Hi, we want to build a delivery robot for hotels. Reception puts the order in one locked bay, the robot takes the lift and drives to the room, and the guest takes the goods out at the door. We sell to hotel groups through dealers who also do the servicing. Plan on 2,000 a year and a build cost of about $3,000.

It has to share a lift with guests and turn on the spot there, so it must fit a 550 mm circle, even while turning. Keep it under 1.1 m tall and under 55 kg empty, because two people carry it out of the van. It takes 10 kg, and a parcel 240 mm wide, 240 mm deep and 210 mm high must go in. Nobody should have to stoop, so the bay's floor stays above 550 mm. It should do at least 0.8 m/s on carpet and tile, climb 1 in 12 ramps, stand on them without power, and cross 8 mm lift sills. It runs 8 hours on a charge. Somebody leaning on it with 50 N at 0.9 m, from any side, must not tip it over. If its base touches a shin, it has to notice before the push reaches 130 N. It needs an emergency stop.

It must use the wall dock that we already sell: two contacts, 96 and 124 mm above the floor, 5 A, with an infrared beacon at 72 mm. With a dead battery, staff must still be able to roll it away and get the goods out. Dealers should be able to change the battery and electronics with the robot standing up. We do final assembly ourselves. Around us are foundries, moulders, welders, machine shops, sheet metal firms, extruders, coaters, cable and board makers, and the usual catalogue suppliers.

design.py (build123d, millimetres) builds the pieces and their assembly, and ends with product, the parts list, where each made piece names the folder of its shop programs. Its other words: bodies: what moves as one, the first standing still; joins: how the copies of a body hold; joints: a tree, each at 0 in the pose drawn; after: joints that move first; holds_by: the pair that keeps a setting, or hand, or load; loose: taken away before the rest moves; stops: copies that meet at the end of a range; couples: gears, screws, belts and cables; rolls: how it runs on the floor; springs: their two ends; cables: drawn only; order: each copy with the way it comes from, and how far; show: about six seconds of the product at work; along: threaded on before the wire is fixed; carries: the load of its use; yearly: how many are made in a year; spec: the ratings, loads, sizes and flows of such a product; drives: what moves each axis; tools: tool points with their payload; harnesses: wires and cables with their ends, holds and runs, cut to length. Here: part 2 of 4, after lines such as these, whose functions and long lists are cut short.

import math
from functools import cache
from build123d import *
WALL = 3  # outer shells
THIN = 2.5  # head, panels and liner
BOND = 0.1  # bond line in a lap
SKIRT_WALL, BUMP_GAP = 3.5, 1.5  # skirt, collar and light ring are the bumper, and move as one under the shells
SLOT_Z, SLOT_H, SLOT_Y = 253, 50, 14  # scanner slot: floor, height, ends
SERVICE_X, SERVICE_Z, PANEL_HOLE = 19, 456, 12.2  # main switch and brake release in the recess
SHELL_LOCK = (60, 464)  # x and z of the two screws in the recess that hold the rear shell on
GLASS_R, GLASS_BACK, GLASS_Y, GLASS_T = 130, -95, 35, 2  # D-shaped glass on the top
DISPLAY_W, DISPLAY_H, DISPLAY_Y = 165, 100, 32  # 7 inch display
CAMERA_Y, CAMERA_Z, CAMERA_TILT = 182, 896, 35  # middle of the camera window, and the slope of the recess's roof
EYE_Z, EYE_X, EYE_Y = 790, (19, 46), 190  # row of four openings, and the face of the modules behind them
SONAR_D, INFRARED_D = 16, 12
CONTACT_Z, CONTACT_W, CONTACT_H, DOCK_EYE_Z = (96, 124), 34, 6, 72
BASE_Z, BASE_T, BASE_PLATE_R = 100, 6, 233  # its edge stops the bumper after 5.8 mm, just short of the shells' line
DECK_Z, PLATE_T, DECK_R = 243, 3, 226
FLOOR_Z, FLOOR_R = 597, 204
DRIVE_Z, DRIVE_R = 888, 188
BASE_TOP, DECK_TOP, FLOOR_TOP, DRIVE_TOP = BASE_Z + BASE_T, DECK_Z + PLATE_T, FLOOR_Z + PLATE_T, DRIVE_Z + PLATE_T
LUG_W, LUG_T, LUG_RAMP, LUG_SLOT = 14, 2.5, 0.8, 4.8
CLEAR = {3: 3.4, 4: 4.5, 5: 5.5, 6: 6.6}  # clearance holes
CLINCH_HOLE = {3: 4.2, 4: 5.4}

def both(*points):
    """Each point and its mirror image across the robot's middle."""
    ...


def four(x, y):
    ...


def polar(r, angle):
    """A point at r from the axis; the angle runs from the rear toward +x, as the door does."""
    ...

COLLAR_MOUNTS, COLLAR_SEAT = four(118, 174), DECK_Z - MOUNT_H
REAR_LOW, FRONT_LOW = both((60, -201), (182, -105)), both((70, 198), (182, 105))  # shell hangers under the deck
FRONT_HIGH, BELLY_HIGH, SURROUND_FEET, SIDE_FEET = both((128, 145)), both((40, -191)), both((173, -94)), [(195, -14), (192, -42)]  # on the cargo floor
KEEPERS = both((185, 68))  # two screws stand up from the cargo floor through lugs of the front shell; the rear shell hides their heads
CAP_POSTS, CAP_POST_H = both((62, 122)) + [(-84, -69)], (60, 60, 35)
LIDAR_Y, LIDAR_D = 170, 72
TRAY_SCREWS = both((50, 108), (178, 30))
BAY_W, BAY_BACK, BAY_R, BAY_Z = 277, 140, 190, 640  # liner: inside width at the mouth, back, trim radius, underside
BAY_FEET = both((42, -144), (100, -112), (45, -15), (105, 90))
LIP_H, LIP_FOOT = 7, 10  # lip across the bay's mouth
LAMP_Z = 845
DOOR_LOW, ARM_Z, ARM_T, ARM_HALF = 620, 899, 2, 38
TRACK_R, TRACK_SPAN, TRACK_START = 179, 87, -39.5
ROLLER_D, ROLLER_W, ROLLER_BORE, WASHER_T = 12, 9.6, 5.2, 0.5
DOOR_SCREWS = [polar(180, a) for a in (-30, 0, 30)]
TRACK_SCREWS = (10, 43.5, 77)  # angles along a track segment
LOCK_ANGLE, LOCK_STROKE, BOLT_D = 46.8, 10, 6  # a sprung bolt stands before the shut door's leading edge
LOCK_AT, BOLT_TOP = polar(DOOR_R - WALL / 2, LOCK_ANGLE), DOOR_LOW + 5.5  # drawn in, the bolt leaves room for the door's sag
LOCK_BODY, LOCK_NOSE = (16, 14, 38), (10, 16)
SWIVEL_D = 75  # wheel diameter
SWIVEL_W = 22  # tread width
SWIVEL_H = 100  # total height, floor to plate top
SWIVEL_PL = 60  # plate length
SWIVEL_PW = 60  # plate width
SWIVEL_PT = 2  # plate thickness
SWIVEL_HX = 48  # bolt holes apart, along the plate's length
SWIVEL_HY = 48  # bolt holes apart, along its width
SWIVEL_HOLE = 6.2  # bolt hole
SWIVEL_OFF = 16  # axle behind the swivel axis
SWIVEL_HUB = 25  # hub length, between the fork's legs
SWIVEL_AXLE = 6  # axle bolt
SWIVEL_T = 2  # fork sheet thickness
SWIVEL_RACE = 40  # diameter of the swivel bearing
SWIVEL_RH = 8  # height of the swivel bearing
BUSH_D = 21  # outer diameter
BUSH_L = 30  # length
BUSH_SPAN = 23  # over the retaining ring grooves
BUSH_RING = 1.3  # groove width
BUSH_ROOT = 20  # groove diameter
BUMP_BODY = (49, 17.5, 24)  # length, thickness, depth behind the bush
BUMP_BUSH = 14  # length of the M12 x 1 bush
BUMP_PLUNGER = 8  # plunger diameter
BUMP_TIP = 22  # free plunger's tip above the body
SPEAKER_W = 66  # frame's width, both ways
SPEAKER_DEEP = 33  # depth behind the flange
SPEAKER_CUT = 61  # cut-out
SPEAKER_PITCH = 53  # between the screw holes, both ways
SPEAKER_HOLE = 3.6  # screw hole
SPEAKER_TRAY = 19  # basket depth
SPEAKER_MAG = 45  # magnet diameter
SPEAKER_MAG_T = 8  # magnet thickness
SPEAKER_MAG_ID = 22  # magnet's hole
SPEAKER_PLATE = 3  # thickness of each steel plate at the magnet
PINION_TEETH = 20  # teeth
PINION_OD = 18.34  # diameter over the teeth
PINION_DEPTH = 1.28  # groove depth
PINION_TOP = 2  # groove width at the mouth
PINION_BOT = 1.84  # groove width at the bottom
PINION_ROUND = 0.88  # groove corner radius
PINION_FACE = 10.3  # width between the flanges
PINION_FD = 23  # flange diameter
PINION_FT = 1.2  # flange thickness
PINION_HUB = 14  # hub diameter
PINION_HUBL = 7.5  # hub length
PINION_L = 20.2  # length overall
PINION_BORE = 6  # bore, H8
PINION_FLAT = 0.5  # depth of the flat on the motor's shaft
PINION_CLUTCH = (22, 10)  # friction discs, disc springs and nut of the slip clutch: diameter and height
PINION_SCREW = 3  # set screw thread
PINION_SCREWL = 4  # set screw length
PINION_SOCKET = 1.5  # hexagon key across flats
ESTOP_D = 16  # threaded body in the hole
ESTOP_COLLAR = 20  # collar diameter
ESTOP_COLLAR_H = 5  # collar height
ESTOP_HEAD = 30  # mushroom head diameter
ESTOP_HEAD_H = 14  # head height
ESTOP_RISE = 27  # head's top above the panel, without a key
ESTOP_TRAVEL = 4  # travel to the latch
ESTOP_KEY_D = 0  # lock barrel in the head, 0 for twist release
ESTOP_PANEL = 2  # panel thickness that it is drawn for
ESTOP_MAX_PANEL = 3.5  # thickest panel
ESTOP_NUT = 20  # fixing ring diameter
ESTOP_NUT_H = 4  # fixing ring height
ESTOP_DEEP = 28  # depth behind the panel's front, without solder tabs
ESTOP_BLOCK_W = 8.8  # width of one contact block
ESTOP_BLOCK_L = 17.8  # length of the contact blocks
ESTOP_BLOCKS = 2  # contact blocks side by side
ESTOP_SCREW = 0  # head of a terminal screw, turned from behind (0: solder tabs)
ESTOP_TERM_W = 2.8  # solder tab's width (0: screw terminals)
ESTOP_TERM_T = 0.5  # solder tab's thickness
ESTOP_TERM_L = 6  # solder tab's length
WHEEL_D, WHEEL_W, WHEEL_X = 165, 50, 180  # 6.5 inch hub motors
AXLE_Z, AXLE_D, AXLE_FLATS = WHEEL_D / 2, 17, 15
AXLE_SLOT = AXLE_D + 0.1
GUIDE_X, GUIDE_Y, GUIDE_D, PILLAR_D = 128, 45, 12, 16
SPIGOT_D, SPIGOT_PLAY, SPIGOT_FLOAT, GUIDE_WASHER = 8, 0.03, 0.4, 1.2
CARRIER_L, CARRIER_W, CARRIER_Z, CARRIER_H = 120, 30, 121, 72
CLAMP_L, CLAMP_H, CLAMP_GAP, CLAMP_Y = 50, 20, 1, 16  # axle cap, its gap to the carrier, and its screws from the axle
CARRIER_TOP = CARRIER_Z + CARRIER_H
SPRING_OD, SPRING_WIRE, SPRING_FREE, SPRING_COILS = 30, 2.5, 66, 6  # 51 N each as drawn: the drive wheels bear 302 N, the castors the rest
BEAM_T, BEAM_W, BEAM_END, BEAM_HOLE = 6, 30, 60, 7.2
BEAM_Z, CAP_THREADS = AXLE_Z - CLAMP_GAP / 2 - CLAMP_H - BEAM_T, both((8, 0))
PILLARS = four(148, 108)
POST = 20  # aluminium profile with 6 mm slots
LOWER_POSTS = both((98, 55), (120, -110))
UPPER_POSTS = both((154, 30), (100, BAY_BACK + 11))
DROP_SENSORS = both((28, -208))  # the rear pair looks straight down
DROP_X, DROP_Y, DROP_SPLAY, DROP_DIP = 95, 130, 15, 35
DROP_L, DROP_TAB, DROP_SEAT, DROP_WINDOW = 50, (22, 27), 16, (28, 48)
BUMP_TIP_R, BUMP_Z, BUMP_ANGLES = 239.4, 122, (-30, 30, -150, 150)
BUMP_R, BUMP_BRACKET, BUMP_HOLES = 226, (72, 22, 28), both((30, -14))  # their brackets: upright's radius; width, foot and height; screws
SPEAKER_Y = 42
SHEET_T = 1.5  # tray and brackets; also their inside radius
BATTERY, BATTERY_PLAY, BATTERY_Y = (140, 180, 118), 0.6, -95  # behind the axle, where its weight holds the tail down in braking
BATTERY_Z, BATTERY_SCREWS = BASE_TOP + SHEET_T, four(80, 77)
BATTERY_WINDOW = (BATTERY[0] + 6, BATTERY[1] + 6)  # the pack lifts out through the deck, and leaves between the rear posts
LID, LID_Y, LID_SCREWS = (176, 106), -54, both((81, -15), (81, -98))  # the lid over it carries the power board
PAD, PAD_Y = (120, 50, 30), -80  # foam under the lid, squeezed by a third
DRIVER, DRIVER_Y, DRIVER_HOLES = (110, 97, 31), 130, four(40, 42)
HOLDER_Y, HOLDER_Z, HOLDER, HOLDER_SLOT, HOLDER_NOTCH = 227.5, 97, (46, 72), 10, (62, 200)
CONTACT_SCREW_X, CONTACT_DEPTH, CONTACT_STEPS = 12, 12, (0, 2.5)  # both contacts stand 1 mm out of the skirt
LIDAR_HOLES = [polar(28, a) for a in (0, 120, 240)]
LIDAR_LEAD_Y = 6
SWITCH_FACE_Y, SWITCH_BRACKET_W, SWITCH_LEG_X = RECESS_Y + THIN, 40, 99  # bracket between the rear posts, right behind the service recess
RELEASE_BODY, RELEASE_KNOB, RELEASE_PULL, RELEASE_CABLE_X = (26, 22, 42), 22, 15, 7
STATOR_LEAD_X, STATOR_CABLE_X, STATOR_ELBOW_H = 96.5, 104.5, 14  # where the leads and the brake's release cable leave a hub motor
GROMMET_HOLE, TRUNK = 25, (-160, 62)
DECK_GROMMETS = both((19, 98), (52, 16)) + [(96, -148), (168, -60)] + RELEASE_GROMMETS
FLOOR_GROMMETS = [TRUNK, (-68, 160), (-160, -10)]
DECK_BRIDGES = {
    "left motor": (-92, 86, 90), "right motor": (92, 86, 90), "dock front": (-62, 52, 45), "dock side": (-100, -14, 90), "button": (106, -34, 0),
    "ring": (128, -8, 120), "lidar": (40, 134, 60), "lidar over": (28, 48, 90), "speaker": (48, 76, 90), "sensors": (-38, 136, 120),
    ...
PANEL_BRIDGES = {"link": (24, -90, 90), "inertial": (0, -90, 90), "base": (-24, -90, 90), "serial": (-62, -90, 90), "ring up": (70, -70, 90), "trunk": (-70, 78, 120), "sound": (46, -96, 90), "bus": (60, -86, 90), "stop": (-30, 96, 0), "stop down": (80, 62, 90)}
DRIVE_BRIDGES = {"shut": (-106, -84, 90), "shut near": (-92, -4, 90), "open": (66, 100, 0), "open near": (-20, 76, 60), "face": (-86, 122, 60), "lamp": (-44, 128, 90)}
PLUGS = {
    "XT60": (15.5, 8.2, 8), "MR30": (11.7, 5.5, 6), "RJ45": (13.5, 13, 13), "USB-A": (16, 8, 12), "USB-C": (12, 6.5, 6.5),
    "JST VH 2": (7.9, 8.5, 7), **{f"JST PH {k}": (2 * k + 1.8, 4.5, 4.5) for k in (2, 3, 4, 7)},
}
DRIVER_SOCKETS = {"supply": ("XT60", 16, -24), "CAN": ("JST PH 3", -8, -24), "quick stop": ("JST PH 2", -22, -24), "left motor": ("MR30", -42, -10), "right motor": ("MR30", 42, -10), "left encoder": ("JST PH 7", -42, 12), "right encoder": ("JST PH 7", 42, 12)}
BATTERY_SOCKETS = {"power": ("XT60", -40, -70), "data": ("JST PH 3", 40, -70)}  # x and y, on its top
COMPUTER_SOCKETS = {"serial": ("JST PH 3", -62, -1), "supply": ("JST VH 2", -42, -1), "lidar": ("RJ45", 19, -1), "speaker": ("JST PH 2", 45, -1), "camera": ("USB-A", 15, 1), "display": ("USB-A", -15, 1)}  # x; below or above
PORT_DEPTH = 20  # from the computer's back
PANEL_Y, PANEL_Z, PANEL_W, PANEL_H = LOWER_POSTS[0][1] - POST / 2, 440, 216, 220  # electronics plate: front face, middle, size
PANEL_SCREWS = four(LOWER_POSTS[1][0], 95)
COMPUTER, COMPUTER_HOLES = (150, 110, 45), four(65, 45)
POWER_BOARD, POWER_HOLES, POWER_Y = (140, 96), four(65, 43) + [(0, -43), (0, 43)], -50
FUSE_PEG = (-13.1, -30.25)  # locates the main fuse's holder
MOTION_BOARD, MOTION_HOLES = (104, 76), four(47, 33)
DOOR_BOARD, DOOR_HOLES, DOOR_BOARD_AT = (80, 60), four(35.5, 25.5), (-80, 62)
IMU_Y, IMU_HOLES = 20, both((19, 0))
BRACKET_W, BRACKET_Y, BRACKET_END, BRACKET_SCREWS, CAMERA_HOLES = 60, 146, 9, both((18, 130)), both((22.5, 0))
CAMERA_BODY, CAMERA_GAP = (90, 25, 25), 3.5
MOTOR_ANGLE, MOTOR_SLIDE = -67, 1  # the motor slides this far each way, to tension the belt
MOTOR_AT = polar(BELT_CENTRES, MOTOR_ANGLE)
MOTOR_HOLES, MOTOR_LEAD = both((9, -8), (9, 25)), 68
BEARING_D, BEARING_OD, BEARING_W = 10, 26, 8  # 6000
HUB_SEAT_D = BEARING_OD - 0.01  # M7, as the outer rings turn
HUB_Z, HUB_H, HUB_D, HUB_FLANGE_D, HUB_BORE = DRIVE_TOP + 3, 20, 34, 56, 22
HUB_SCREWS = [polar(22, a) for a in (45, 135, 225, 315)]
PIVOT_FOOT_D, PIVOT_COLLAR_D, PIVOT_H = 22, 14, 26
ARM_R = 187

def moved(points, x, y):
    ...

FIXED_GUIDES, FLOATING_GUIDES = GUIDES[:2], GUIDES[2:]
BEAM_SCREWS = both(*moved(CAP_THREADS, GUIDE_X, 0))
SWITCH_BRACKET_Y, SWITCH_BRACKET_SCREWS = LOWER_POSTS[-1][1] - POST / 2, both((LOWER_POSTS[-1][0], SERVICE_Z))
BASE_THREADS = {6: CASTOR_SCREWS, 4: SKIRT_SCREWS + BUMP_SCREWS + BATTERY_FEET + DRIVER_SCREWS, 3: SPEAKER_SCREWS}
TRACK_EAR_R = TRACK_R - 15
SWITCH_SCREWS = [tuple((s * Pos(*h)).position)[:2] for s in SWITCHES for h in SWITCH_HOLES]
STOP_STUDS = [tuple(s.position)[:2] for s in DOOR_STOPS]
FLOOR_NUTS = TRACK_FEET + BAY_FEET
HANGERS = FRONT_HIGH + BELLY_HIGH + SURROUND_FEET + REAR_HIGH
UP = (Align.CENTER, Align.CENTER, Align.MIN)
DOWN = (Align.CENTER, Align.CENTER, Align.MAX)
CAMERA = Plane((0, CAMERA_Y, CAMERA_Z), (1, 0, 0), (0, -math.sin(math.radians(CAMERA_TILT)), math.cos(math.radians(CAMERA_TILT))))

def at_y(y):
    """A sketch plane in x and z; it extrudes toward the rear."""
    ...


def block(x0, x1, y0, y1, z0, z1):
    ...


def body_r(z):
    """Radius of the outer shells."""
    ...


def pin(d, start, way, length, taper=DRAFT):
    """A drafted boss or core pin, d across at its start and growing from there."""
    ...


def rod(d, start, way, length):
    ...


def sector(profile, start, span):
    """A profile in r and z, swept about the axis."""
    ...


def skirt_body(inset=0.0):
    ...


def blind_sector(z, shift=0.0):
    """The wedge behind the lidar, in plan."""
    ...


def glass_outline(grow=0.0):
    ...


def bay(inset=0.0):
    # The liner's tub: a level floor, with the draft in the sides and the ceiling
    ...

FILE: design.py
def make_liner(drilled=True):
    with BuildPart() as liner:
        add(bay())
        add(bay(THIN), mode=Mode.SUBTRACT)
        add(block(-200, 200, -260, -100, 600, 900) - rod(2 * BAY_R, (0, 0, 600), (0, 0, 1), 300), mode=Mode.SUBTRACT)  # the mouth follows the door
        add(rod(20.2, (0, BAY_BACK, LAMP_Z), (0, -1, 0), 8), mode=Mode.SUBTRACT)  # lamp
        if drilled:
            add([rod(5, (x, y, BAY_Z), (0, 0, 1), 5) for x, y in BAY_FEET], mode=Mode.SUBTRACT)
            add([rod(10, (x, y, DRIVE_Z), (0, 0, -1), 15) for x, y in CAP_POSTS], mode=Mode.SUBTRACT)  # way to the cap's screws
    return liner.part


def make_bay_lip():
    # Keeps goods and spills in the bay, and stiffens the floor's edge
    z = BAY_Z + THIN
    rib, foot = [(0, 0), (0.3, LIP_H), (THIN, LIP_H), (THIN + 0.3, 0)], [(1, 0), (1, 2), (LIP_FOOT - 0.3, 1.8), (LIP_FOOT, 0)]
    with BuildPart() as lip:
        for section, half in ((rib, 60), (foot, 40)):
            add(sector([(BAY_R - back, z + up) for back, up in section], -half, 2 * half))
        add(bay(THIN + BOND), mode=Mode.INTERSECT)
    return lip.part


def make_door_track():
    # Half of the curved channel that the door's rollers run in
    half, high = ROLLER_D / 2 + 0.3, DOOR_LOW - FLOOR_TOP - 2.5
    wall = [(half + 2, 0), (half + 1.85, high), (half + 0.15, high), (half, THIN)]
    with BuildPart() as track:
        add(sector([(TRACK_R + r, z) for r, z in wall] + [(TRACK_R - r, z) for r, z in wall[::-1]], -TRACK_SPAN / 2, TRACK_SPAN))
        with BuildSketch():
            for angle in TRACK_SCREWS:
                with Locations(Location(polar(TRACK_EAR_R, angle - TRACK_SPAN / 2), angle - TRACK_SPAN / 2)):
                    with Locations((0, -1.5)):
                        RectangleRounded(12, 15, 2)
                    Circle(2.5, mode=Mode.SUBTRACT)
        extrude(amount=THIN)
    return track.part


def make_door_roller():
    with BuildPart() as roller:
        Cylinder(ROLLER_D / 2, ROLLER_W, align=UP)
        chamfer(roller.edges().sort_by(Axis.Z)[-1], 0.5)
        Hole(ROLLER_BORE / 2)
    return roller.part


def make_door_arm():
    with BuildPart() as arm:
        with BuildSketch():
            Polygon((0, 0), polar(260, -ARM_HALF), polar(260, ARM_HALF), align=None)
            Circle(ARM_R, mode=Mode.INTERSECT)
            Circle(HUB_FLANGE_D / 2 + 2)
            fillet(vertices(), 4)
            Circle(HUB_D / 2 + 0.15, mode=Mode.SUBTRACT)
            with Locations(polar(135, -17), polar(135, 17), polar(78, 0)):
                Circle(27, mode=Mode.SUBTRACT)
            add(holes(HUB_SCREWS, CLEAR[4]) + holes(DOOR_SCREWS, CLINCH_HOLE[4]), mode=Mode.SUBTRACT)
        extrude(amount=ARM_T)
    return arm.part


def make_pivot_pin():
    seat = HUB_Z - DRIVE_TOP
    with BuildPart() as pivot:
        Cylinder(BEARING_D / 2 - 0.005, PIVOT_H, align=UP)  # two 6000 bearings
        chamfer(pivot.edges().sort_by(Axis.Z)[-1], 0.5)
        Cylinder(PIVOT_COLLAR_D / 2, seat, align=UP)
        Cylinder(PIVOT_FOOT_D / 2, 2, align=UP)
        add(ring(12, 9.6, seat + HUB_H, 1.1), mode=Mode.SUBTRACT)  # DIN 471 circlip 10 x 1
        add(tapped(5, (0, 0, 0), (0, 0, 1), 15), mode=Mode.SUBTRACT)
    return pivot.part


def make_door_hub():
    with BuildPart() as hub:
        Cylinder(HUB_D / 2 - 0.03, HUB_H, align=UP)
        chamfer(hub.edges().sort_by(Axis.Z)[-1], 0.5)
        Cylinder(HUB_FLANGE_D / 2, ARM_Z - HUB_Z, align=UP)
        Hole(HUB_BORE / 2)
        for end in (Plane.XY, Plane((0, 0, HUB_H), z_dir=(0, 0, -1))):  # seats for 6000 bearings
            with Locations(end):
                Cylinder(HUB_SEAT_D / 2, BEARING_W, align=UP, mode=Mode.SUBTRACT)
                Cone(HUB_SEAT_D / 2 + 0.5, HUB_SEAT_D / 2, 0.5, align=UP, mode=Mode.SUBTRACT)
        with Locations(*HUB_SCREWS):
            Hole(2)
    return hub.part


# ---------------------------------------------------------------- chassis and frame

PITCH = {3: 0.5, 4: 0.7, 5: 0.8, 6: 1}


def holes(points, d):
    return [Face(Wire.make_circle(d / 2, Plane((x, y, 0)))) for x, y in points]


def ring(outer, inner, z, height):
    return rod(outer, (0, 0, z), (0, 0, 1), height) - rod(inner, (0, 0, z), (0, 0, 1), height)


def tapped(d, start, way, depth):
    """A blind thread, and its drilled hole 3 deeper."""
    core, end = d - PITCH[d], Vector(start) + Vector(way) * (depth + 3)
    return rod(d, start, way, depth) + rod(core, start, way, depth + 3) + Solid.make_cone(core / 2, 0, core / 2 * math.tan(math.radians(20)), Plane(end, z_dir=way))


def lug_reliefs(screws):
    """Notches in a plate's edge for the drafted roots of lugs."""
    return [Face.make_rect(LUG_W + 4, 60, Plane((x, y + math.copysign(42, y), 0))) for x, y in screws]


def bridges(table):
    """Two small windows beside each cable's way, for a tie."""
    return [Location((x, y, 0), (0, 0, way)) * Face.make_rect(6, 3.5, Plane((0, side * 4, 0))) for x, y, way in table.values() for side in (-1, 1)]


def guide_holes(drilled):
    return holes(FLOATING_GUIDES, SPIGOT_D + SPIGOT_FLOAT) + holes(FIXED_GUIDES if drilled else [], SPIGOT_D)


def make_base_plate(drilled=True):
    with BuildPart() as plate:
        with BuildSketch():
            Circle(BASE_PLATE_R)
            with Locations(*both((WHEEL_X + 29, 0))):  # wheels and axle clamps
                Rectangle(120, WHEEL_D + 15, mode=Mode.SUBTRACT)
                Rectangle(242, CLAMP_L + 8, mode=Mode.SUBTRACT)
            with Locations((0, HOLDER_NOTCH[1])):  # contact holder and its leads
                Rectangle(HOLDER_NOTCH[0], 60, align=(Align.CENTER, Align.MIN), mode=Mode.SUBTRACT)
            fillet(vertices(), 4)
            add(holes(PILLARS, CLEAR[6]) + guide_holes(drilled) + holes(DROP_SENSORS, 12.3) + holes([(0, SPEAKER_Y)], SPEAKER_CUT), mode=Mode.SUBTRACT)
            if drilled:
                add([hole for d, points in BASE_THREADS.items() for hole in holes(points, d)], mode=Mode.SUBTRACT)
        extrude(amount=BASE_T)
    return plate.part


def make_deck(drilled=True):
    with BuildPart() as deck:
        with BuildSketch():
            Circle(DECK_R)
            add(lug_reliefs(REAR_LOW + FRONT_LOW), mode=Mode.SUBTRACT)
            with Locations((0, BATTERY_Y)):
                RectangleRounded(*BATTERY_WINDOW, 5, mode=Mode.SUBTRACT)
            add(holes(PILLARS, CLEAR[6]) + guide_holes(drilled) + holes(LOWER_POSTS, CLEAR[5]) + holes(COLLAR_MOUNTS, CLEAR[4]), mode=Mode.SUBTRACT)
            add(holes(TRAY_SCREWS, 4) + holes(LID_SCREWS, CLINCH_HOLE[4]) + holes(moved(IMU_HOLES, 0, IMU_Y), CLINCH_HOLE[3]), mode=Mode.SUBTRACT)
            if drilled:
                add(holes(REAR_LOW + FRONT_LOW, 3), mode=Mode.SUBTRACT)
            add(holes(moved(LIDAR_HOLES, 0, LIDAR_Y), CLEAR[3]) + holes([(0, LIDAR_Y + LIDAR_LEAD_Y)], 30), mode=Mode.SUBTRACT)
            add(holes(DECK_GROMMETS, GROMMET_HOLE) + bridges(DECK_BRIDGES), mode=Mode.SUBTRACT)
        extrude(amount=PLATE_T)
    return deck.part


def make_battery_lid():
    with BuildPart() as lid:
        with BuildSketch():
            with Locations((0, LID_Y)):
                RectangleRounded(*LID, 4)
            add(holes(LID_SCREWS, CLEAR[4]) + holes(moved(POWER_HOLES, 0, POWER_Y), CLINCH_HOLE[3]), mode=Mode.SUBTRACT)
        extrude(amount=PLATE_T)
    return lid.part


def make_cargo_floor(drilled=True):
    with BuildPart() as floor:
        with BuildSketch():
            Circle(FLOOR_R)
            add(lug_reliefs(SURROUND_FEET), mode=Mode.SUBTRACT)
            add(holes(LOWER_POSTS + UPPER_POSTS, CLEAR[5]) + holes(FLOOR_GROMMETS, GROMMET_HOLE), mode=Mode.SUBTRACT)
            add(holes(FLOOR_NUTS, CLINCH_HOLE[4]) + holes(both(*SIDE_FEET), 4) + holes([LOCK_AT], LOCK_NOSE[0] + 0.3), mode=Mode.SUBTRACT)
            if drilled:
                add(holes(HANGERS, 3) + holes(KEEPERS, 4), mode=Mode.SUBTRACT)
        extrude(amount=PLATE_T)
    return floor.part


def make_drive_plate():
    with BuildPart() as plate:
        with BuildSketch():
            Circle(DRIVE_R)
            with Locations((0, 190)):  # camera recess, and the leads of the face
                RectangleRounded(170, 80, 6, mode=Mode.SUBTRACT)
            with Locations(*UPPER_POSTS[2:]):
                RectangleRounded(POST + 1, POST + 1, 3)
            with Locations(MOTOR_AT, TRUNK):
                Circle(20)
            add(holes(UPPER_POSTS + [(0, 0)], CLEAR[5]) + holes([TRUNK], GROMMET_HOLE) + bridges(DRIVE_BRIDGES), mode=Mode.SUBTRACT)
            add(holes(moved([(0, MOTOR_LEAD)], *MOTOR_AT), 18), mode=Mode.SUBTRACT)
            for points, d in (([MOTOR_AT], 10.6), (moved(MOTOR_HOLES, *MOTOR_AT), CLEAR[3])):
                with Locations(*points):
                    SlotCenterToCenter(2 * MOTOR_SLIDE, d, rotation=MOTOR_ANGLE - 90, mode=Mode.SUBTRACT)
            add(holes(CAP_POSTS, 5) + holes(STOP_STUDS + BRACKET_SCREWS, CLINCH_HOLE[4]) + holes(SWITCH_SCREWS + moved(DOOR_HOLES, *DOOR_BOARD_AT), CLINCH_HOLE[3]), mode=Mode.SUBTRACT)
        extrude(amount=PLATE_T)
    return plate.part


def make_electronics_plate():
    with BuildPart() as plate:
        with BuildSketch():
            RectangleRounded(PANEL_W, PANEL_H, 6)
            add(holes(PANEL_SCREWS, CLEAR[5]) + holes(COMPUTER_HOLES, CLEAR[4]) + holes(MOTION_HOLES, CLINCH_HOLE[3]) + bridges(PANEL_BRIDGES), mode=Mode.SUBTRACT)
        extrude(amount=PLATE_T)
    return plate.part


MID = SHEET_T / 2
DROP_TABS = [Location((side * DROP_X, DROP_Y, 0), (0, 0, -side * DROP_SPLAY)) for side in (-1, 1)]
DROP_LEAN = Location((0, 0, MID), (90 - DROP_DIP, 0, 0))
DROP_LINE = [(-8, MID), (0, MID), tuple((DROP_LEAN * Pos(0, DROP_TAB[1])).position)[1:]]
DROP_FACE = DROP_LEAN * Pos(0, DROP_SEAT, -MID)  # on the tab's front; the sensor looks along -z


def make_scanner_roof(tabs=True):
    with BuildPart() as roof:
        with BuildSketch():
            Circle(round(body_r(SLOT_Z + SLOT_H)) - WALL - 1)
            add(blind_sector(0, -28), mode=Mode.SUBTRACT)
            with Locations((0, -196)):
                Rectangle(600, 400, mode=Mode.SUBTRACT)
            add(holes(TRAY_SCREWS, CLEAR[4]), mode=Mode.SUBTRACT)
            add(holes([(0, 128)], 8), mode=Mode.SUBTRACT)  # over the tray's gate mark
            with Locations(*LOWER_POSTS[:2]):
                RectangleRounded(POST + 8, POST + 8, 3, mode=Mode.SUBTRACT)
            with Locations(*[tab * Pos(0, -4) for tab in DROP_TABS]):  # the drop sensors look through these
                RectangleRounded(*DROP_WINDOW, 1, align=(Align.CENTER, Align.MIN), mode=Mode.SUBTRACT)
        extrude(amount=SHEET_T)
        if tabs:
            strip = bent_strip(DROP_LINE, DROP_TAB[0], Plane.YZ) - DROP_FACE * rod(12.3, (0, 0, -1), (0, 0, 1), 4)
            add([tab * strip for tab in DROP_TABS])
    return roof.part


def make_pillar():
    length = DECK_Z - BASE_TOP
    with BuildPart() as pillar:
        Cylinder(PILLAR_D / 2, length, align=UP)
        chamfer(pillar.edges().filter_by(GeomType.CIRCLE), 0.5)
        add([tapped(6, (0, 0, 0), (0, 0, 1), 15), tapped(6, (0, 0, length), (0, 0, -1), 15)], mode=Mode.SUBTRACT)
    return pillar.part


SPIGOTS = (BASE_T - 0.5, PLATE_T - 0.5)  # lengths, below and above


def make_guide_rod():
    length = DECK_Z - BASE_TOP
    low, high = -SPIGOTS[0], length + SPIGOTS[1]
    with BuildPart() as guide:
        with Locations((0, 0, low)):
            Cylinder((SPIGOT_D - SPIGOT_PLAY) / 2, high - low, align=UP)
        chamfer(guide.edges().filter_by(GeomType.CIRCLE), 0.5)
        Cylinder(GUIDE_D / 2, length, align=UP)  # h6 as sold, for the linear ball bushes
        chamfer(guide.edges().filter_by(GeomType.CIRCLE).group_by(SortBy.RADIUS)[-1], 0.5)
        add([tapped(5, (0, 0, low), (0, 0, 1), 16), tapped(5, (0, 0, high), (0, 0, -1), 16)], mode=Mode.SUBTRACT)
    return guide.part


def make_wheel_carrier():
    """About the axle."""
    low, top = CARRIER_Z - AXLE_Z, CARRIER_TOP - AXLE_Z
    with BuildPart() as carrier:
        with Locations((0, 0, top)):
            Box(CARRIER_W, CARRIER_L, CARRIER_H, align=DOWN)
            Box(CARRIER_W, CLAMP_L, top - CLAMP_GAP / 2, align=DOWN)
        Box(CARRIER_W, AXLE_SLOT, AXLE_FLATS, mode=Mode.SUBTRACT)  # the hub motor's shaft
        with Locations((0, -GUIDE_Y, top), (0, GUIDE_Y, top)):
            CounterSinkHole(BUSH_D / 2, BUSH_D / 2 + 0.5, counter_sink_angle=90)  # H7, for LM12UU bushes
        with Locations((0, -GUIDE_Y, low), (0, GUIDE_Y, low)):
            Cone(BUSH_D / 2 + 0.5, BUSH_D / 2, 0.5, align=UP, mode=Mode.SUBTRACT)
        add([tapped(6, (0, y, CLAMP_GAP / 2), (0, 0, 1), 15) for y in (-CLAMP_Y, CLAMP_Y)], mode=Mode.SUBTRACT)
    return carrier.part


def make_axle_cap():
    with BuildPart() as cap:
        with Locations((0, 0, -CLAMP_GAP / 2)):
            Box(CARRIER_W, CLAMP_L, CLAMP_H, align=DOWN)
        Box(CARRIER_W, AXLE_SLOT, AXLE_FLATS, mode=Mode.SUBTRACT)
        with Locations((0, -CLAMP_Y), (0, CLAMP_Y)):
            Hole(CLEAR[6] / 2)
        with Locations(*CAP_THREADS):  # M6, for the beam
            Hole(3)
    return cap.part


def make_axle_beam():
    with BuildPart() as beam:
        with BuildSketch():
            Rectangle(2 * GUIDE_X, BEAM_W)
            with Locations(*both((GUIDE_X, 0))):
                Rectangle(CARRIER_W + 6, BEAM_END)
            fillet(vertices(), 6)
            add(holes(BEAM_SCREWS, BEAM_HOLE), mode=Mode.SUBTRACT)
            add(holes(four(GUIDE_X, CLAMP_Y), 12), mode=Mode.SUBTRACT)  # round the heads of the axle screws
        extrude(amount=BEAM_T)
    return beam.part


def make_suspension_spring():
    with BuildPart() as spring:
        Cylinder(SPRING_OD / 2, DECK_Z - CARRIER_TOP, align=UP)
        Hole(SPRING_OD / 2 - SPRING_WIRE)
    return spring.part


POST_SLOT = [(10, -9.2), (10, -3.1), (8.2, -3.1), (8.2, -5.9), (7, -5.9), (3.9, -2.8)]  # half a side of the 20 x 20 profile, slot 6
POST_SIDE = POST_SLOT + [(x, -y) for x, y in POST_SLOT[::-1]]
POST_OUTLINE = [p for turn in (lambda x, y: (x, y), lambda x, y: (-y, x), lambda x, y: (-x, -y), lambda x, y: (y, -x)) for p in (turn(*q) for q in POST_SIDE)]


def post(length):
    with BuildPart() as profile:
        with BuildSketch():
            Polygon(*POST_OUTLINE, align=None)
            Circle(2.1, mode=Mode.SUBTRACT)
        extrude(amount=length)
        add([rod(5, (0, 0, 0), (0, 0, 1), 15), rod(5, (0, 0, length), (0, 0, -1), 15)], mode=Mode.SUBTRACT)
    return profile.part


def make_lower_post():
    return post(FLOOR_Z - DECK_TOP)


def make_upper_post():
    return post(DRIVE_Z - FLOOR_TOP)


def bent_strip(line, width, plane, thickness=SHEET_T):
    """A strip of sheet bent along its middle line."""
    with BuildPart() as strip:
        with BuildSketch(plane):
            with BuildLine():
                FilletPolyline(*line, radius=1.5 * thickness)
            trace(line_width=thickness)
        extrude(amount=width / 2, both=True)
    return strip.part


TRAY_LIP_W, TRAY_LIP_H, TRAY_EAR = 110, 25, (32, 14)
TRAY_LINES = [[(-lip, TRAY_LIP_H), (-lip, MID), (lip, MID), (lip, TRAY_LIP_H)] for lip in (size / 2 + BATTERY_PLAY + MID for size in BATTERY[:2])]  # along x and y
BUMP_LINE = [(-BUMP_BRACKET[1], MID), (0, MID), (0, BUMP_BRACKET[2])]
SWITCH_LEG = SWITCH_BRACKET_Y - SWITCH_FACE_Y - PLATE_T / 2
SWITCH_HALF = [(SWITCH_LEG_X, PLATE_T / 2), (SWITCH_LEG_X, SWITCH_LEG), (LOWER_POSTS[-1][0] + POST / 2, SWITCH_LEG)]
SWITCH_LINE = [(-x, z) for x, z in SWITCH_HALF[::-1]] + SWITCH_HALF
BRACKET_TIP = CAMERA.from_local_coords((0, BRACKET_END, CAMERA_GAP + CAMERA_BODY[2] + MID)) - Vector(0, BRACKET_Y, DRIVE_TOP)
BRACKET_LINE = [(-24, MID), (0, MID), (0, BRACKET_TIP.Z - BRACKET_TIP.Y * math.tan(math.radians(CAMERA_TILT))), (BRACKET_TIP.Y, BRACKET_TIP.Z)]


def tray_floor():
    """The flat between the four lips, with its ears."""
    with BuildSketch() as floor:
        RectangleRounded(BATTERY[0] - 6, BATTERY[1] - 6, 2)
        with Locations(*[(x - math.copysign(TRAY_EAR[0] / 4, x), y) for x, y in BATTERY_SCREWS]):
            RectangleRounded(*TRAY_EAR, 4)
    return floor.sketch


def make_battery_tray():
    with BuildPart() as tray:
        extrude(tray_floor(), amount=SHEET_T)
        add([bent_strip(line, TRAY_LIP_W, plane) for line, plane in zip(TRAY_LINES, (Plane.XZ, Plane.YZ))])
        with Locations(*BATTERY_SCREWS):
            Hole(CLEAR[4] / 2)
    return tray.part


def make_bumper_bracket():
    with BuildPart() as bracket:
        add(bent_strip(BUMP_LINE, BUMP_BRACKET[0], Plane.YZ))
        with Locations(*BUMP_HOLES):
            Hole(CLEAR[4] / 2)
        add(rod(PANEL_HOLE, (0, -SHEET_T, BUMP_Z - BASE_TOP), (0, 1, 0), 2 * SHEET_T), mode=Mode.SUBTRACT)
    return bracket.part


def switch_face_holes():
    return holes(both((SERVICE_X, 0)), PANEL_HOLE) + holes(both((SHELL_LOCK[0], SERVICE_Z - SHELL_LOCK[1])), CLINCH_HOLE[4])


def make_switch_bracket():
    """Its face lies on z = 0; y points down in the robot."""
    with BuildPart() as bracket:
        add(bent_strip(SWITCH_LINE, SWITCH_BRACKET_W, Plane.XZ, PLATE_T))
        with BuildSketch():
            add(switch_face_holes() + holes(both((LOWER_POSTS[-1][0], 0)), CLEAR[5]))
        extrude(amount=SWITCH_LEG + PLATE_T, mode=Mode.SUBTRACT)
    return bracket.part


def make_camera_bracket():
    with BuildPart() as bracket:
        add(bent_strip(BRACKET_LINE, BRACKET_W, Plane.YZ))
        with Locations(*moved(BRACKET_SCREWS, 0, -BRACKET_Y)):
            Hole(CLEAR[4] / 2)
        for x, y in CAMERA_HOLES:
            add(rod(CLEAR[3], CAMERA.from_local_coords((x, y, 20)) - Vector(0, BRACKET_Y, DRIVE_TOP), CAMERA.z_dir, 15), mode=Mode.SUBTRACT)
    return bracket.part


CONTACT_SEATS = [(HOLDER_Y + WALL + step, z) for step, z in zip(CONTACT_STEPS, CONTACT_Z)]  # y and z of each contact's back
CONTACT_SCREWS = both(*[(CONTACT_SCREW_X, y - WALL, z) for y, z in CONTACT_SEATS])
CONTACT_HOLES, CONTACT_THREAD = (-CONTACT_SCREW_X, 0, CONTACT_SCREW_X), 7  # the middle screw clamps the ring terminal straight onto the brass


def make_contact_holder():
    """A shallow box whose rim is bonded inside the skirt."""
    with BuildPart() as holder:
        with BuildSketch(at_y(HOLDER_Y)):
            with Locations((0, HOLDER_Z)):
                RectangleRounded(*HOLDER, 4)
        extrude(amount=-16, taper=1)
        with BuildSketch(at_y(HOLDER_Y + 16)):
            with Locations((0, HOLDER_Z)):
                RectangleRounded(HOLDER[0] - 2 * THIN, HOLDER[1] - 2 * THIN, 2)
        extrude(amount=16 - WALL, taper=1, mode=Mode.SUBTRACT)
        add(skirt_body(SKIRT_WALL + BOND), mode=Mode.INTERSECT)
        for x, y, z in CONTACT_SCREWS[2:]:  # cored bosses under the upper contact
            add(pin(9.4, (x, y + WALL, z), (0, -1, 0), WALL))
            add(pin(6.2, (x, y, z), (0, -1, 0), WALL), mode=Mode.SUBTRACT)
        add([rod(CLEAR[3], at, (0, 1, 0), WALL) for at in CONTACT_SCREWS] + [rod(9.2, (0, HOLDER_Y, DOCK_EYE_Z), (0, 1, 0), WALL)], mode=Mode.SUBTRACT)
        with BuildSketch(at_y(HOLDER_Y + 16)):  # open to the top, for the ring terminals
            with Locations((0, CONTACT_Z[0] - 6)):
                RectangleRounded(HOLDER_SLOT, HOLDER[1], 3, align=(Align.CENTER, Align.MIN))
        extrude(amount=16, taper=1, mode=Mode.SUBTRACT)
    return holder.part


def make_charging_contact():
    with BuildPart() as contact:
        Box(CONTACT_W, CONTACT_DEPTH, CONTACT_H, align=(Align.CENTER, Align.MIN, Align.CENTER))
        add([tapped(3, (x, 0, 0), (0, 1, 0), CONTACT_THREAD) for x in CONTACT_HOLES], mode=Mode.SUBTRACT)
    return contact.part


def bare_board(size, screws, pegs=()):
    with BuildPart() as board:
        with BuildSketch():
            RectangleRounded(*size, 3)
            add(holes(screws, 3.2) + holes(pegs, 2.4), mode=Mode.SUBTRACT)
        extrude(amount=1.6)
    return board.part


def make_power_board():
    return bare_board(POWER_BOARD, POWER_HOLES, [FUSE_PEG])


def make_motion_board():
    return bare_board(MOTION_BOARD, MOTION_HOLES)


def make_door_board():
    return bare_board(DOOR_BOARD, DOOR_HOLES)

# ---------------------------------------------------------------- catalogue units


def make_swivel_plate():
    with BuildPart() as plate:
        with Locations((0, 0, -SWIVEL_PT / 2)):
            Box(SWIVEL_PL, SWIVEL_PW, SWIVEL_PT)
        fillet(plate.edges().filter_by(Axis.Z), 2.5 * SWIVEL_PT)
        with GridLocations(SWIVEL_HX, SWIVEL_HY, 2, 2):
            Hole(SWIVEL_HOLE / 2)
        with Locations((0, 0, -SWIVEL_PT)):  # upper ball race
            Cone(0.36 * SWIVEL_RACE, 0.46 * SWIVEL_RACE, 0.45 * SWIVEL_RH, rotation=(180, 0, 0), align=(Align.CENTER, Align.CENTER, Align.MIN))
        floor = SWIVEL_PT + SWIVEL_RH + SWIVEL_T
        with Locations((0, 0, -floor / 2 - 0.2)):  # king pin, riveted under the fork
            Cylinder(SWIVEL_AXLE / 2 + 1, floor + 0.4 - SWIVEL_PT)
        with Locations((0, 0, -floor - 0.2)):
            Cone(0.8 * SWIVEL_AXLE + 1, 0.6 * SWIVEL_AXLE, 0.3 * SWIVEL_AXLE, rotation=(180, 0, 0), align=(Align.CENTER, Align.CENTER, Align.MIN))
        Cylinder(0.8 * SWIVEL_AXLE, SWIVEL_PT, mode=Mode.SUBTRACT)  # the pin's head lies sunk in the plate
    return plate.part


def make_swivel_fork():
    top, axle = -SWIVEL_PT - SWIVEL_RH, SWIVEL_D / 2 - SWIVEL_H
    with BuildPart() as fork:
        with BuildSketch(Plane.YZ):  # bent sheet: a crown and two legs
            with Locations((0, top - SWIVEL_H)):
                RectangleRounded(SWIVEL_HUB + 2 * SWIVEL_T, 2 * SWIVEL_H, 2.5 * SWIVEL_T)
                RectangleRounded(SWIVEL_HUB, 2 * SWIVEL_H - 2 * SWIVEL_T, 1.5 * SWIVEL_T, mode=Mode.SUBTRACT)
        extrude(amount=2 * SWIVEL_D, both=True)
        with BuildSketch(Plane.XZ):  # outline from the side
            with Locations((-SWIVEL_OFF, axle)):
                Circle(1.3 * SWIVEL_AXLE)
            with Locations((0, top - SWIVEL_RH / 2)):
                Rectangle(SWIVEL_RACE, SWIVEL_RH)
            make_hull()
        extrude(amount=SWIVEL_D, both=True, mode=Mode.INTERSECT)
        with Locations((0, 0, top)):  # lower ball race
            Cone(SWIVEL_RACE / 2, 0.46 * SWIVEL_RACE, 0.5 * SWIVEL_RH, align=(Align.CENTER, Align.CENTER, Align.MIN))
        with Locations((0, 0, top)):
            Cylinder(SWIVEL_AXLE / 2 + 1.1, 3 * SWIVEL_RH, mode=Mode.SUBTRACT)
        with Locations(Location((-SWIVEL_OFF, 0, axle), (90, 0, 0))):
            Cylinder(SWIVEL_AXLE / 2, SWIVEL_HUB + 2 * SWIVEL_T + 1.6 * SWIVEL_AXLE)
        for side in (-1, 1):  # bolt head and nut
            with BuildSketch(Plane((-SWIVEL_OFF, side * (SWIVEL_HUB / 2 + SWIVEL_T), axle), (1, 0, 0), (0, side, 0))):
                RegularPolygon(0.8 * SWIVEL_AXLE, 6, major_radius=False)
            extrude(amount=0.65 * SWIVEL_AXLE)
    return fork.part


def make_swivel_wheel():
    with BuildPart() as wheel:
        with Locations(Location((-SWIVEL_OFF, 0, SWIVEL_D / 2 - SWIVEL_H), (90, 0, 0))):
            Cylinder(SWIVEL_D / 2, SWIVEL_W)
        fillet(wheel.edges().filter_by(GeomType.CIRCLE), 0.16 * SWIVEL_W)
        for side in (-1, 1):
            with Locations(Location((-SWIVEL_OFF, side * SWIVEL_W / 2, SWIVEL_D / 2 - SWIVEL_H), (90, 0, 0))):
                Cylinder(0.38 * SWIVEL_D, 0.06 * SWIVEL_W, mode=Mode.SUBTRACT)  # the rim lies in from the tread
                Cylinder(0.33 * SWIVEL_D, 0.6 * SWIVEL_W, mode=Mode.SUBTRACT)
        with Locations(Location((-SWIVEL_OFF, 0, SWIVEL_D / 2 - SWIVEL_H), (90, 0, 0))):
            Cylinder(0.9 * SWIVEL_AXLE + 2, SWIVEL_HUB - 0.4)
            Cylinder(SWIVEL_AXLE / 2 + 0.1, 2 * SWIVEL_HUB, mode=Mode.SUBTRACT)
    return wheel.part


def make_ball_bush():
    with BuildPart() as bush:
        Cylinder(BUSH_D / 2 - 0.012, BUSH_L, align=UP)
        chamfer(bush.edges().filter_by(GeomType.CIRCLE), 0.4)
        add([ring(2 * BUSH_D, BUSH_ROOT, z, BUSH_RING) for z in ((BUSH_L - BUSH_SPAN) / 2, (BUSH_L + BUSH_SPAN) / 2 - BUSH_RING)], mode=Mode.SUBTRACT)
        Hole(GUIDE_D / 2 + 0.02)
    return bush.part


def make_bump_body():
    """The bush starts at z = 0."""
    with BuildPart() as body:
        Box(*BUMP_BODY, align=DOWN)
        fillet(body.edges().filter_by(Axis.Z), 2)
        Cylinder(6, BUMP_BUSH, align=UP)
        Cylinder(BUMP_PLUNGER / 2 + 0.03, BUMP_BUSH, align=UP, mode=Mode.SUBTRACT)
    return body.part


def make_bump_plunger():
    with BuildPart() as plunger:
        with Locations((0, 0, BUMP_TIP)):
            Cylinder(BUMP_PLUNGER / 2, 16, align=DOWN)
        fillet(plunger.edges().sort_by(Axis.Z)[-1], 3)
    return plunger.part


def make_speaker_frame():
    a, b = SPEAKER_CUT / 2 - 1.5, min(SPEAKER_MAG / 2 + 3, SPEAKER_CUT / 2 - 2)
    with BuildPart() as frame:
        with BuildSketch(Plane.XZ):  # 0.8 mm sheet, pressed to a bowl
            with BuildLine():
                Polyline((0, -SPEAKER_TRAY), (b, -SPEAKER_TRAY), (a + 0.9, 0), (a + 0.9, 0.8), (a, 0.8), (b - 0.9, -SPEAKER_TRAY + 0.8), (0, -SPEAKER_TRAY + 0.8), close=True)
            make_face()
        revolve(axis=Axis.Z)
        with PolarLocations((a + b) / 2, 4):
            with Locations((0, 0, -SPEAKER_TRAY * 0.48)):
                Box(12, SPEAKER_CUT * 0.42, SPEAKER_TRAY * 0.5, mode=Mode.SUBTRACT)  # windows behind the cone
        with BuildSketch():
            with BuildSketch(mode=Mode.PRIVATE) as rounds:
                Circle(SPEAKER_W / 2)
                with GridLocations(SPEAKER_PITCH, SPEAKER_PITCH, 2, 2):
                    Circle(SPEAKER_HOLE)
            make_hull(rounds.sketch.edges())
            Circle(a, mode=Mode.SUBTRACT)
            with GridLocations(SPEAKER_PITCH, SPEAKER_PITCH, 2, 2):
                Circle(SPEAKER_HOLE / 2, mode=Mode.SUBTRACT)
        extrude(amount=0.8)
        with Locations((0, 0, -SPEAKER_TRAY), (0, 0, -SPEAKER_TRAY - SPEAKER_PLATE - SPEAKER_MAG_T)):
            Cylinder(SPEAKER_MAG / 2 - 1, SPEAKER_PLATE, align=(Align.CENTER, Align.CENTER, Align.MAX))
        with Locations((0, 0, -SPEAKER_TRAY)):
            Cylinder(SPEAKER_MAG_ID / 2 - 2, SPEAKER_DEEP - SPEAKER_TRAY, align=(Align.CENTER, Align.CENTER, Align.MAX))  # the pole
    return frame.part


def make_speaker_magnet():
    with BuildPart() as magnet:
        with Locations((0, 0, -SPEAKER_TRAY - SPEAKER_PLATE)):
            Cylinder(SPEAKER_MAG / 2, SPEAKER_MAG_T, align=(Align.CENTER, Align.CENTER, Align.MAX))
            Cylinder(SPEAKER_MAG_ID / 2, SPEAKER_MAG_T, align=(Align.CENTER, Align.CENTER, Align.MAX), mode=Mode.SUBTRACT)
        chamfer(magnet.edges().filter_by(GeomType.CIRCLE), 0.5)
    return magnet.part


def make_speaker_cone():
    a, c, low, roll = SPEAKER_CUT / 2 - 1.5, SPEAKER_MAG_ID / 2 - 1.4, -SPEAKER_TRAY + 2.5, 0.08 * SPEAKER_W
    with BuildPart() as cone:
        with BuildSketch(Plane.XZ):  # edge, half-round roll, cone and dust cap: one curve drawn twice, 0.4 mm apart
            with BuildLine():
                for z in (0.8, 1.2):
                    Line((a + 1.5, z), (a - 0.5, z))
                    ThreePointArc((a - 0.5, z), (a - 0.5 - roll / 2, z + 0.35 * roll), (a - 0.5 - roll, z))
                    Line((a - 0.5 - roll, z), (c, low + z))
                    ThreePointArc((c, low + z), (c / 2, low + z + 0.26 * c), (0, low + z + 0.35 * c))
                Line((a + 1.5, 0.8), (a + 1.5, 1.2))
                Line((0, low + 0.35 * c + 0.8), (0, low + 0.35 * c + 1.2))
            make_face()
        revolve(axis=Axis.Z)
        with BuildSketch(Plane.XY.offset(0.8)):  # the card ring that holds the edge down
            Circle(SPEAKER_W / 2 - 0.5)
            Circle(a + 0.5, mode=Mode.SUBTRACT)
            with GridLocations(SPEAKER_PITCH, SPEAKER_PITCH, 2, 2):
                Circle(SPEAKER_HOLE, mode=Mode.SUBTRACT)
        extrude(amount=1.2)
    return cone.part


def make_speaker_terminals():
    inner = SPEAKER_MAG / 2 - 0.9
    long = min(SPEAKER_CUT / 2 - 0.8, SPEAKER_MAG / 2 + 8) - inner  # so that the tags pass the cut-out
    with BuildPart() as terminals:
        with Locations((0, -inner, -SPEAKER_TRAY)):
            Box(10, 2.8, 1, align=(Align.CENTER, Align.MAX, Align.MAX))  # fibre board under the bowl's floor
        with Locations((-3, -inner, -SPEAKER_TRAY - 1), (3, -inner, -SPEAKER_TRAY - 1)):
            Box(2.4, long, 0.5, align=(Align.CENTER, Align.MAX, Align.MAX))
    return terminals.part


def make_pinion_pulley():
    with BuildSketch() as groove:
        Polygon((0.3, PINION_TOP / 2), (-PINION_DEPTH, PINION_BOT / 2), (-PINION_DEPTH, -PINION_BOT / 2), (0.3, -PINION_TOP / 2), align=None)
        fillet(groove.vertices().sort_by(Axis.X)[:2], PINION_ROUND)
    with BuildPart() as pulley:
        with Locations((0, 0, PINION_HUBL)):
            Cylinder(PINION_OD / 2 - PINION_DEPTH - 0.4, PINION_L - PINION_HUBL, align=(Align.CENTER, Align.CENTER, Align.MIN))
        with Locations((0, 0, PINION_HUBL), (0, 0, PINION_L - PINION_FT)):
            Cylinder(PINION_FD / 2, PINION_FT, align=(Align.CENTER, Align.CENTER, Align.MIN))
        Cylinder(PINION_HUB / 2, PINION_HUBL, align=(Align.CENTER, Align.CENTER, Align.MIN))
        with Locations((0, 0, PINION_L)):
            Cylinder(PINION_CLUTCH[0] / 2, PINION_CLUTCH[1], align=UP)
        Hole(PINION_BORE / 2)
        for turn in (0, 90):  # threaded holes for the set screws
            with Locations(Location((0, 0, PINION_HUBL / 2), (0, 0, turn)) * Location((0, 0, 0), (0, 90, 0))):
                Cylinder(PINION_SCREW / 2 + 0.03, PINION_HUB, align=(Align.CENTER, Align.CENTER, Align.MIN), mode=Mode.SUBTRACT)
        with BuildSketch(Plane.XY.offset(PINION_HUBL + PINION_FT)):
            Circle(PINION_OD / 2)
            Circle(PINION_OD / 2 - PINION_DEPTH - 0.4, mode=Mode.SUBTRACT)
            with PolarLocations(PINION_OD / 2, PINION_TEETH):
                add(groove.sketch, mode=Mode.SUBTRACT)
        extrude(amount=PINION_FACE)
    return pulley.part


def make_pinion_set_screws():
    with BuildPart() as screws:
        for turn, start in ((0, PINION_BORE / 2 - PINION_FLAT), (90, PINION_BORE / 2)):  # one bears on the shaft's flat, the other on its round
            with BuildSketch(Plane(Location((0, 0, PINION_HUBL / 2), (0, 0, turn)) * Location((start, 0, 0), (0, 90, 0)))):
                Circle(PINION_SCREW / 2)
            extrude(amount=PINION_SCREWL)
            with BuildSketch(Plane(Location((0, 0, PINION_HUBL / 2), (0, 0, turn)) * Location((start + PINION_SCREWL, 0, 0), (0, 90, 0)))):
                RegularPolygon(PINION_SOCKET / 2, 6, major_radius=False)
            extrude(amount=-PINION_SCREWL / 2, mode=Mode.SUBTRACT)
    return screws.part


def make_estop_body():
    with BuildPart() as body:
        Cylinder(ESTOP_COLLAR / 2, ESTOP_COLLAR_H, align=(Align.CENTER, Align.CENTER, Align.MIN))
        fillet(body.edges().group_by(Axis.Z)[-1], 1.2)
        Cylinder(ESTOP_D / 2, ESTOP_MAX_PANEL + ESTOP_NUT_H + 2, rotation=(180, 0, 0), align=(Align.CENTER, Align.CENTER, Align.MIN))
        with Locations((0, 0, ESTOP_COLLAR_H)):
            Cylinder(0.41 * ESTOP_D + 0.15, 2 * ESTOP_TRAVEL + 2, mode=Mode.SUBTRACT)  # the head's stem slides here
    return body.part


def make_estop_head():
    with BuildPart() as head:
        with Locations((0, 0, ESTOP_RISE - ESTOP_HEAD_H / 2)):
            Cylinder(ESTOP_HEAD / 2, ESTOP_HEAD_H)
        fillet(head.edges().group_by(Axis.Z)[-1], 0.5 * ESTOP_HEAD_H)
        fillet(head.edges().group_by(Axis.Z)[0], 1.5)
        with Locations((0, 0, ESTOP_COLLAR_H - 0.8)):
            Cylinder(0.41 * ESTOP_D, ESTOP_RISE - ESTOP_COLLAR_H - 2, align=(Align.CENTER, Align.CENTER, Align.MIN))
        if ESTOP_KEY_D:
            with Locations((0, 0, ESTOP_RISE - 1)):
                Cylinder(ESTOP_KEY_D / 2, 5, align=(Align.CENTER, Align.CENTER, Align.MIN))
            with Locations((0, 0, ESTOP_RISE + 4)):
                Box(2, 0.55 * ESTOP_KEY_D, 6, mode=Mode.SUBTRACT)  # keyway
        else:
            with BuildSketch(Plane.XY.offset(ESTOP_RISE)):  # arrows that show the way to turn
                for a in (0, 120, 240):
                    SlotArc(CenterArc((0, 0), 0.19 * ESTOP_HEAD, a, 60), 0.035 * ESTOP_HEAD)
                    with Locations(Location((0.19 * ESTOP_HEAD * math.cos(math.radians(a)), 0.19 * ESTOP_HEAD * math.sin(math.radians(a)), 0), (0, 0, a + 30))):
                        RegularPolygon(0.07 * ESTOP_HEAD, 3)
            extrude(amount=-0.7, mode=Mode.SUBTRACT)
    return head.part


def make_estop_nut():
    with BuildPart() as nut:
        with Locations((0, 0, -ESTOP_PANEL - ESTOP_NUT_H / 2)):
            Cylinder(ESTOP_NUT / 2, ESTOP_NUT_H)
            with PolarLocations(ESTOP_NUT / 2, 12):
                Cylinder(0.05 * ESTOP_NUT, ESTOP_NUT_H, mode=Mode.SUBTRACT)
            Cylinder(ESTOP_D / 2, ESTOP_NUT_H, mode=Mode.SUBTRACT)
    return nut.part


def make_estop_contacts():
    top = -ESTOP_MAX_PANEL - ESTOP_NUT_H - 2
    with BuildPart() as contacts:
        with Locations((0, 0, top - 3)):
            Box(ESTOP_COLLAR, ESTOP_COLLAR, 6)  # coupling on the body's end
        fillet(contacts.edges().filter_by(Axis.Z), 2)
        with Locations((0, 0, (top - 6 - ESTOP_DEEP) / 2)):
            with GridLocations(ESTOP_BLOCK_W, 0, ESTOP_BLOCKS, 1):
                Box(ESTOP_BLOCK_W - 0.3, ESTOP_BLOCK_L, ESTOP_DEEP + top - 6)
        if ESTOP_SCREW:
            with GridLocations(ESTOP_BLOCK_W, ESTOP_BLOCK_L, ESTOP_BLOCKS, 2):
                with Locations((0, 0, 8 - ESTOP_DEEP)):
                    Box(4.5, 12, 4.5, mode=Mode.SUBTRACT)  # the wire goes in at the block's end
            with GridLocations(ESTOP_BLOCK_W, ESTOP_BLOCK_L - 10, ESTOP_BLOCKS, 2):
                with Locations((0, 0, -ESTOP_DEEP)):
                    Cylinder(ESTOP_SCREW / 2 + 0.5, 6, mode=Mode.SUBTRACT)
                with Locations((0, 0, 2.2 - ESTOP_DEEP)):
                    Cylinder(ESTOP_SCREW / 2, 2.4)  # terminal screw, sunk
                with Locations((0, 0, 1 - ESTOP_DEEP)):
                    Box(ESTOP_SCREW, 1, 1.6, mode=Mode.SUBTRACT)
        else:
            with Locations((0, 0, -ESTOP_DEEP - ESTOP_TERM_L / 2)):
                with GridLocations(ESTOP_BLOCK_W, ESTOP_BLOCK_L - 1.6 * ESTOP_TERM_W, ESTOP_BLOCKS, 2):
                    Box(ESTOP_TERM_W, ESTOP_TERM_T, ESTOP_TERM_L)
    return contacts.part




def socket(plug, at, out, row=(1, 0, 0)):
    """The room that a plug goes into, round the contacts."""
    w, h, depth = PLUGS[plug]
    return Plane(at, row, out).location * (block(-w / 2 - 0.2, w / 2 + 0.2, -h / 2 - 0.2, h / 2 + 0.2, -depth, 0) - block(-w / 3, w / 3, -0.4, 0.4, -depth, -0.5))


def make_hub_motor_wheel():
    """Rotor, covers and tread; the axle runs along x, and the shaft leaves toward -x."""
    with BuildPart() as wheel:
        Cylinder(WHEEL_D / 2, WHEEL_W, rotation=(0, 90, 0))
        fillet(wheel.edges().filter_by(GeomType.CIRCLE), 18)
        for side in (-1, 1):
            with BuildSketch(Plane.YZ.offset(side * WHEEL_W / 2)):
                Circle(60)
                Circle(24, mode=Mode.SUBTRACT)
            extrude(amount=3, both=True, mode=Mode.SUBTRACT)
        Cylinder(53, 34, rotation=(0, 90, 0), mode=Mode.SUBTRACT)
        add(rod(AXLE_D + 0.1, (21, 0, 0), (-1, 0, 0), 50), mode=Mode.SUBTRACT)
    return wheel.part


def make_hub_motor_stator():
    with BuildPart() as stator:
        add(rod(AXLE_D, (20.8, 0, 0), (-1, 0, 0), 93))
        with Locations(*[(-55, 0, z * (AXLE_FLATS / 2 + 2)) for z in (-1, 1)]):
            Box(42, AXLE_D, 4, mode=Mode.SUBTRACT)
        Cylinder(52.5, 32, rotation=(0, 90, 0))
        add(block(-88, -72, -14, 14, -8, STATOR_ELBOW_H))  # sealed elbow where the leads and the brake's release cable leave the shaft
    return stator.part


def make_battery():
    with BuildPart() as battery:
        Box(*BATTERY, align=UP)
        fillet(battery.edges(), 4)
        with BuildSketch(at_y(-20)):  # handle
            with Locations((0, BATTERY[2])):
                RectangleRounded(110, 56, 10)
                RectangleRounded(94, 44, 6, mode=Mode.SUBTRACT)
        extrude(amount=14)
        add([socket(plug, (x, y, BATTERY[2]), (0, 0, 1)) for plug, x, y in BATTERY_SOCKETS.values()], mode=Mode.SUBTRACT)
    return battery.part


def make_battery_pad():
    with BuildPart() as pad:
        Box(*PAD, align=DOWN)
    return pad.part


def make_wheel_driver():
    with BuildPart() as driver:
        Box(*DRIVER[:2], 3, align=UP)
        Box(DRIVER[0], DRIVER[1] - 24, DRIVER[2], align=UP)
        with Locations(*DRIVER_HOLES):
            Hole(CLEAR[4] / 2)
        add([socket(plug, (x, y, DRIVER[2]), (0, 0, 1)) for plug, x, y in DRIVER_SOCKETS.values()], mode=Mode.SUBTRACT)
    return driver.part


def make_computer():
    """Its back lies on z = 0; y points down in the robot."""
    with BuildPart() as computer:
        Box(*COMPUTER, align=UP)
        with Locations((0, 0, COMPUTER[2])):  # cooling fins
            with GridLocations(10, 0, 14, 1):
                Box(6, COMPUTER[1], 10, mode=Mode.SUBTRACT)
        add([rod(4, (x, y, 0), (0, 0, 1), 7) for x, y in COMPUTER_HOLES], mode=Mode.SUBTRACT)
        add([socket(plug, (x, -way * COMPUTER[1] / 2, PORT_DEPTH), (0, -way, 0)) for plug, x, way in COMPUTER_SOCKETS.values()], mode=Mode.SUBTRACT)
    return computer.part


def make_aerial():
    with BuildPart() as aerial:
        Cone(4.5, 3.5, 80, align=UP)
        fillet(aerial.edges().sort_by(Axis.Z)[-1], 2)
    return aerial.part


def make_lidar():
    with BuildPart() as lidar:
        Cylinder(LIDAR_D / 2, SLOT_Z + SLOT_H - DECK_TOP - 2, align=UP)
        fillet(lidar.edges().sort_by(Axis.Z)[-1], 2)
        add([rod(3, (x, y, 0), (0, 0, 1), 7) for x, y in LIDAR_HOLES], mode=Mode.SUBTRACT)
    return lidar.part


def make_depth_camera():
    with BuildPart() as camera:
        with BuildSketch():
            RectangleRounded(*CAMERA_BODY[:2], 6)
        extrude(amount=CAMERA_BODY[2])
        with GridLocations(22, 0, 4, 1):  # lenses
            Cylinder(4, 2, mode=Mode.SUBTRACT)
        add([rod(3, (x, y, CAMERA_BODY[2]), (0, 0, -1), 8) for x, y in CAMERA_HOLES], mode=Mode.SUBTRACT)
        add(socket("USB-C", (-CAMERA_BODY[0] / 2, 0, CAMERA_BODY[2] / 2), (-1, 0, 0), (0, 1, 0)), mode=Mode.SUBTRACT)
    return camera.part


def eye_module(d):
    """Two barrels on a small board."""
    with BuildPart() as module:
        add(block(-23, 23, -10, 20, -1.6, 0))
        with GridLocations(EYE_X[1] - EYE_X[0], 0, 2, 1):
            Cylinder(d / 2, 10, align=UP)
        with Locations(*both((16, 16))):
            Hole(1.6)
        add(block(-6, 6, -3, 3, -7.6, -1.6) - socket("JST PH 4", (0, 0, -7.6), (0, 0, -1)))
    return module.part


def make_ultrasonic_sensor():
    return eye_module(SONAR_D)


def make_infrared_sensor():
    return eye_module(INFRARED_D)


def make_drop_sensor():
    """Its lens is at z = 0."""
    with BuildPart() as sensor:
        Cylinder(6, DROP_L, align=UP)
        chamfer(sensor.edges().filter_by(GeomType.CIRCLE), 0.5)
    return sensor.part


def make_docking_receiver():
    with BuildPart() as receiver:
        Cylinder(4.5, 10, align=UP)
        Box(14, 14, 8, align=DOWN)
        add(socket("JST PH 3", (0, 0, -8), (0, 0, -1)), mode=Mode.SUBTRACT)
    return receiver.part


def make_inertial_sensor():
    with BuildPart() as sensor:
        Box(46, 24, 2, align=UP)
        Box(28, 24, 14, align=UP)
        add(socket("JST PH 4", (0, 0, 14), (0, 0, 1)), mode=Mode.SUBTRACT)
        with Locations(*IMU_HOLES):
            Hole(CLEAR[3] / 2)
    return sensor.part


def make_screen_glass():
    with BuildPart() as glass:
        extrude(glass_outline(), amount=GLASS_T)
    return glass.part


def make_display():
    with BuildPart() as display:
        Box(DISPLAY_W, DISPLAY_H - 3, 14, align=DOWN)
        add(socket("USB-C", (-DISPLAY_W / 2 + 60, 0, -9.5), (-1, 0, 0), (0, 1, 0)), mode=Mode.SUBTRACT)
        add(block(-DISPLAY_W / 2, -DISPLAY_W / 2 + 60, -50, 50, -14, -5), mode=Mode.SUBTRACT)  # its electronics cover only part of its back
    return display.part


def make_power_button():
    with BuildPart() as button:
        Cylinder(7, 1.5, align=UP)
        chamfer(button.edges().sort_by(Axis.Z)[-1], 0.8)
        Cylinder(6, 18, align=DOWN)
    return button.part


def make_charge_socket():
    """For a 5.5 x 2.5 barrel plug; its flange bears on the panel at z = 0."""
    with BuildPart() as jack:
        Cylinder(7, 2, align=UP)
        Cylinder(6, 18, align=DOWN)
        add(ring(5.7, 2.5, -9, 11), mode=Mode.SUBTRACT)
    return jack.part


def make_brake_release():
    """The housing with both cables' ends and the switch; its shoulder bears on the back of the panel at z = 0."""
    with BuildPart() as release:
        Box(*RELEASE_BODY, align=DOWN)
        fillet(release.edges().filter_by(Axis.Z), 3)
        Cylinder(6, 9, align=UP)
        add(rod(7.1, (0, 0, 9), (0, 0, -1), 39), mode=Mode.SUBTRACT)
    return release.part


def make_brake_release_knob():
    with BuildPart() as knob:
        with Locations((0, 0, 30)):
            Cylinder(RELEASE_KNOB / 2, 8, align=DOWN)
            fillet(knob.edges().filter_by(GeomType.CIRCLE), 2.5)
            Cylinder(3.5, 60, align=DOWN)
    return knob.part


def make_door_lock():
    """The solenoid; its shoulder bears under the cargo floor at z = 0."""
    with BuildPart() as lock:
        Box(*LOCK_BODY, align=DOWN)
        Cylinder(LOCK_NOSE[0] / 2, LOCK_NOSE[1], align=UP)
        Hole(BOLT_D / 2 + 0.05)
    return lock.part


def make_door_bolt():
    """Its tail ends in the knob that draws it by hand."""
    tail = -LOCK_BODY[2] - 8
    with BuildPart() as bolt:
        with Locations((0, 0, tail)):
            Cylinder(BOLT_D / 2, BOLT_TOP - FLOOR_Z - tail, align=UP)
            Cylinder(6, 5, align=DOWN)
        chamfer(bolt.edges().sort_by(Axis.Z)[-1], 0.5)
        with Locations((0, 0, -LOCK_BODY[2])):  # the spring holds this collar against the solenoid
            Cylinder(4.5, 1, align=DOWN)
    return bolt.part
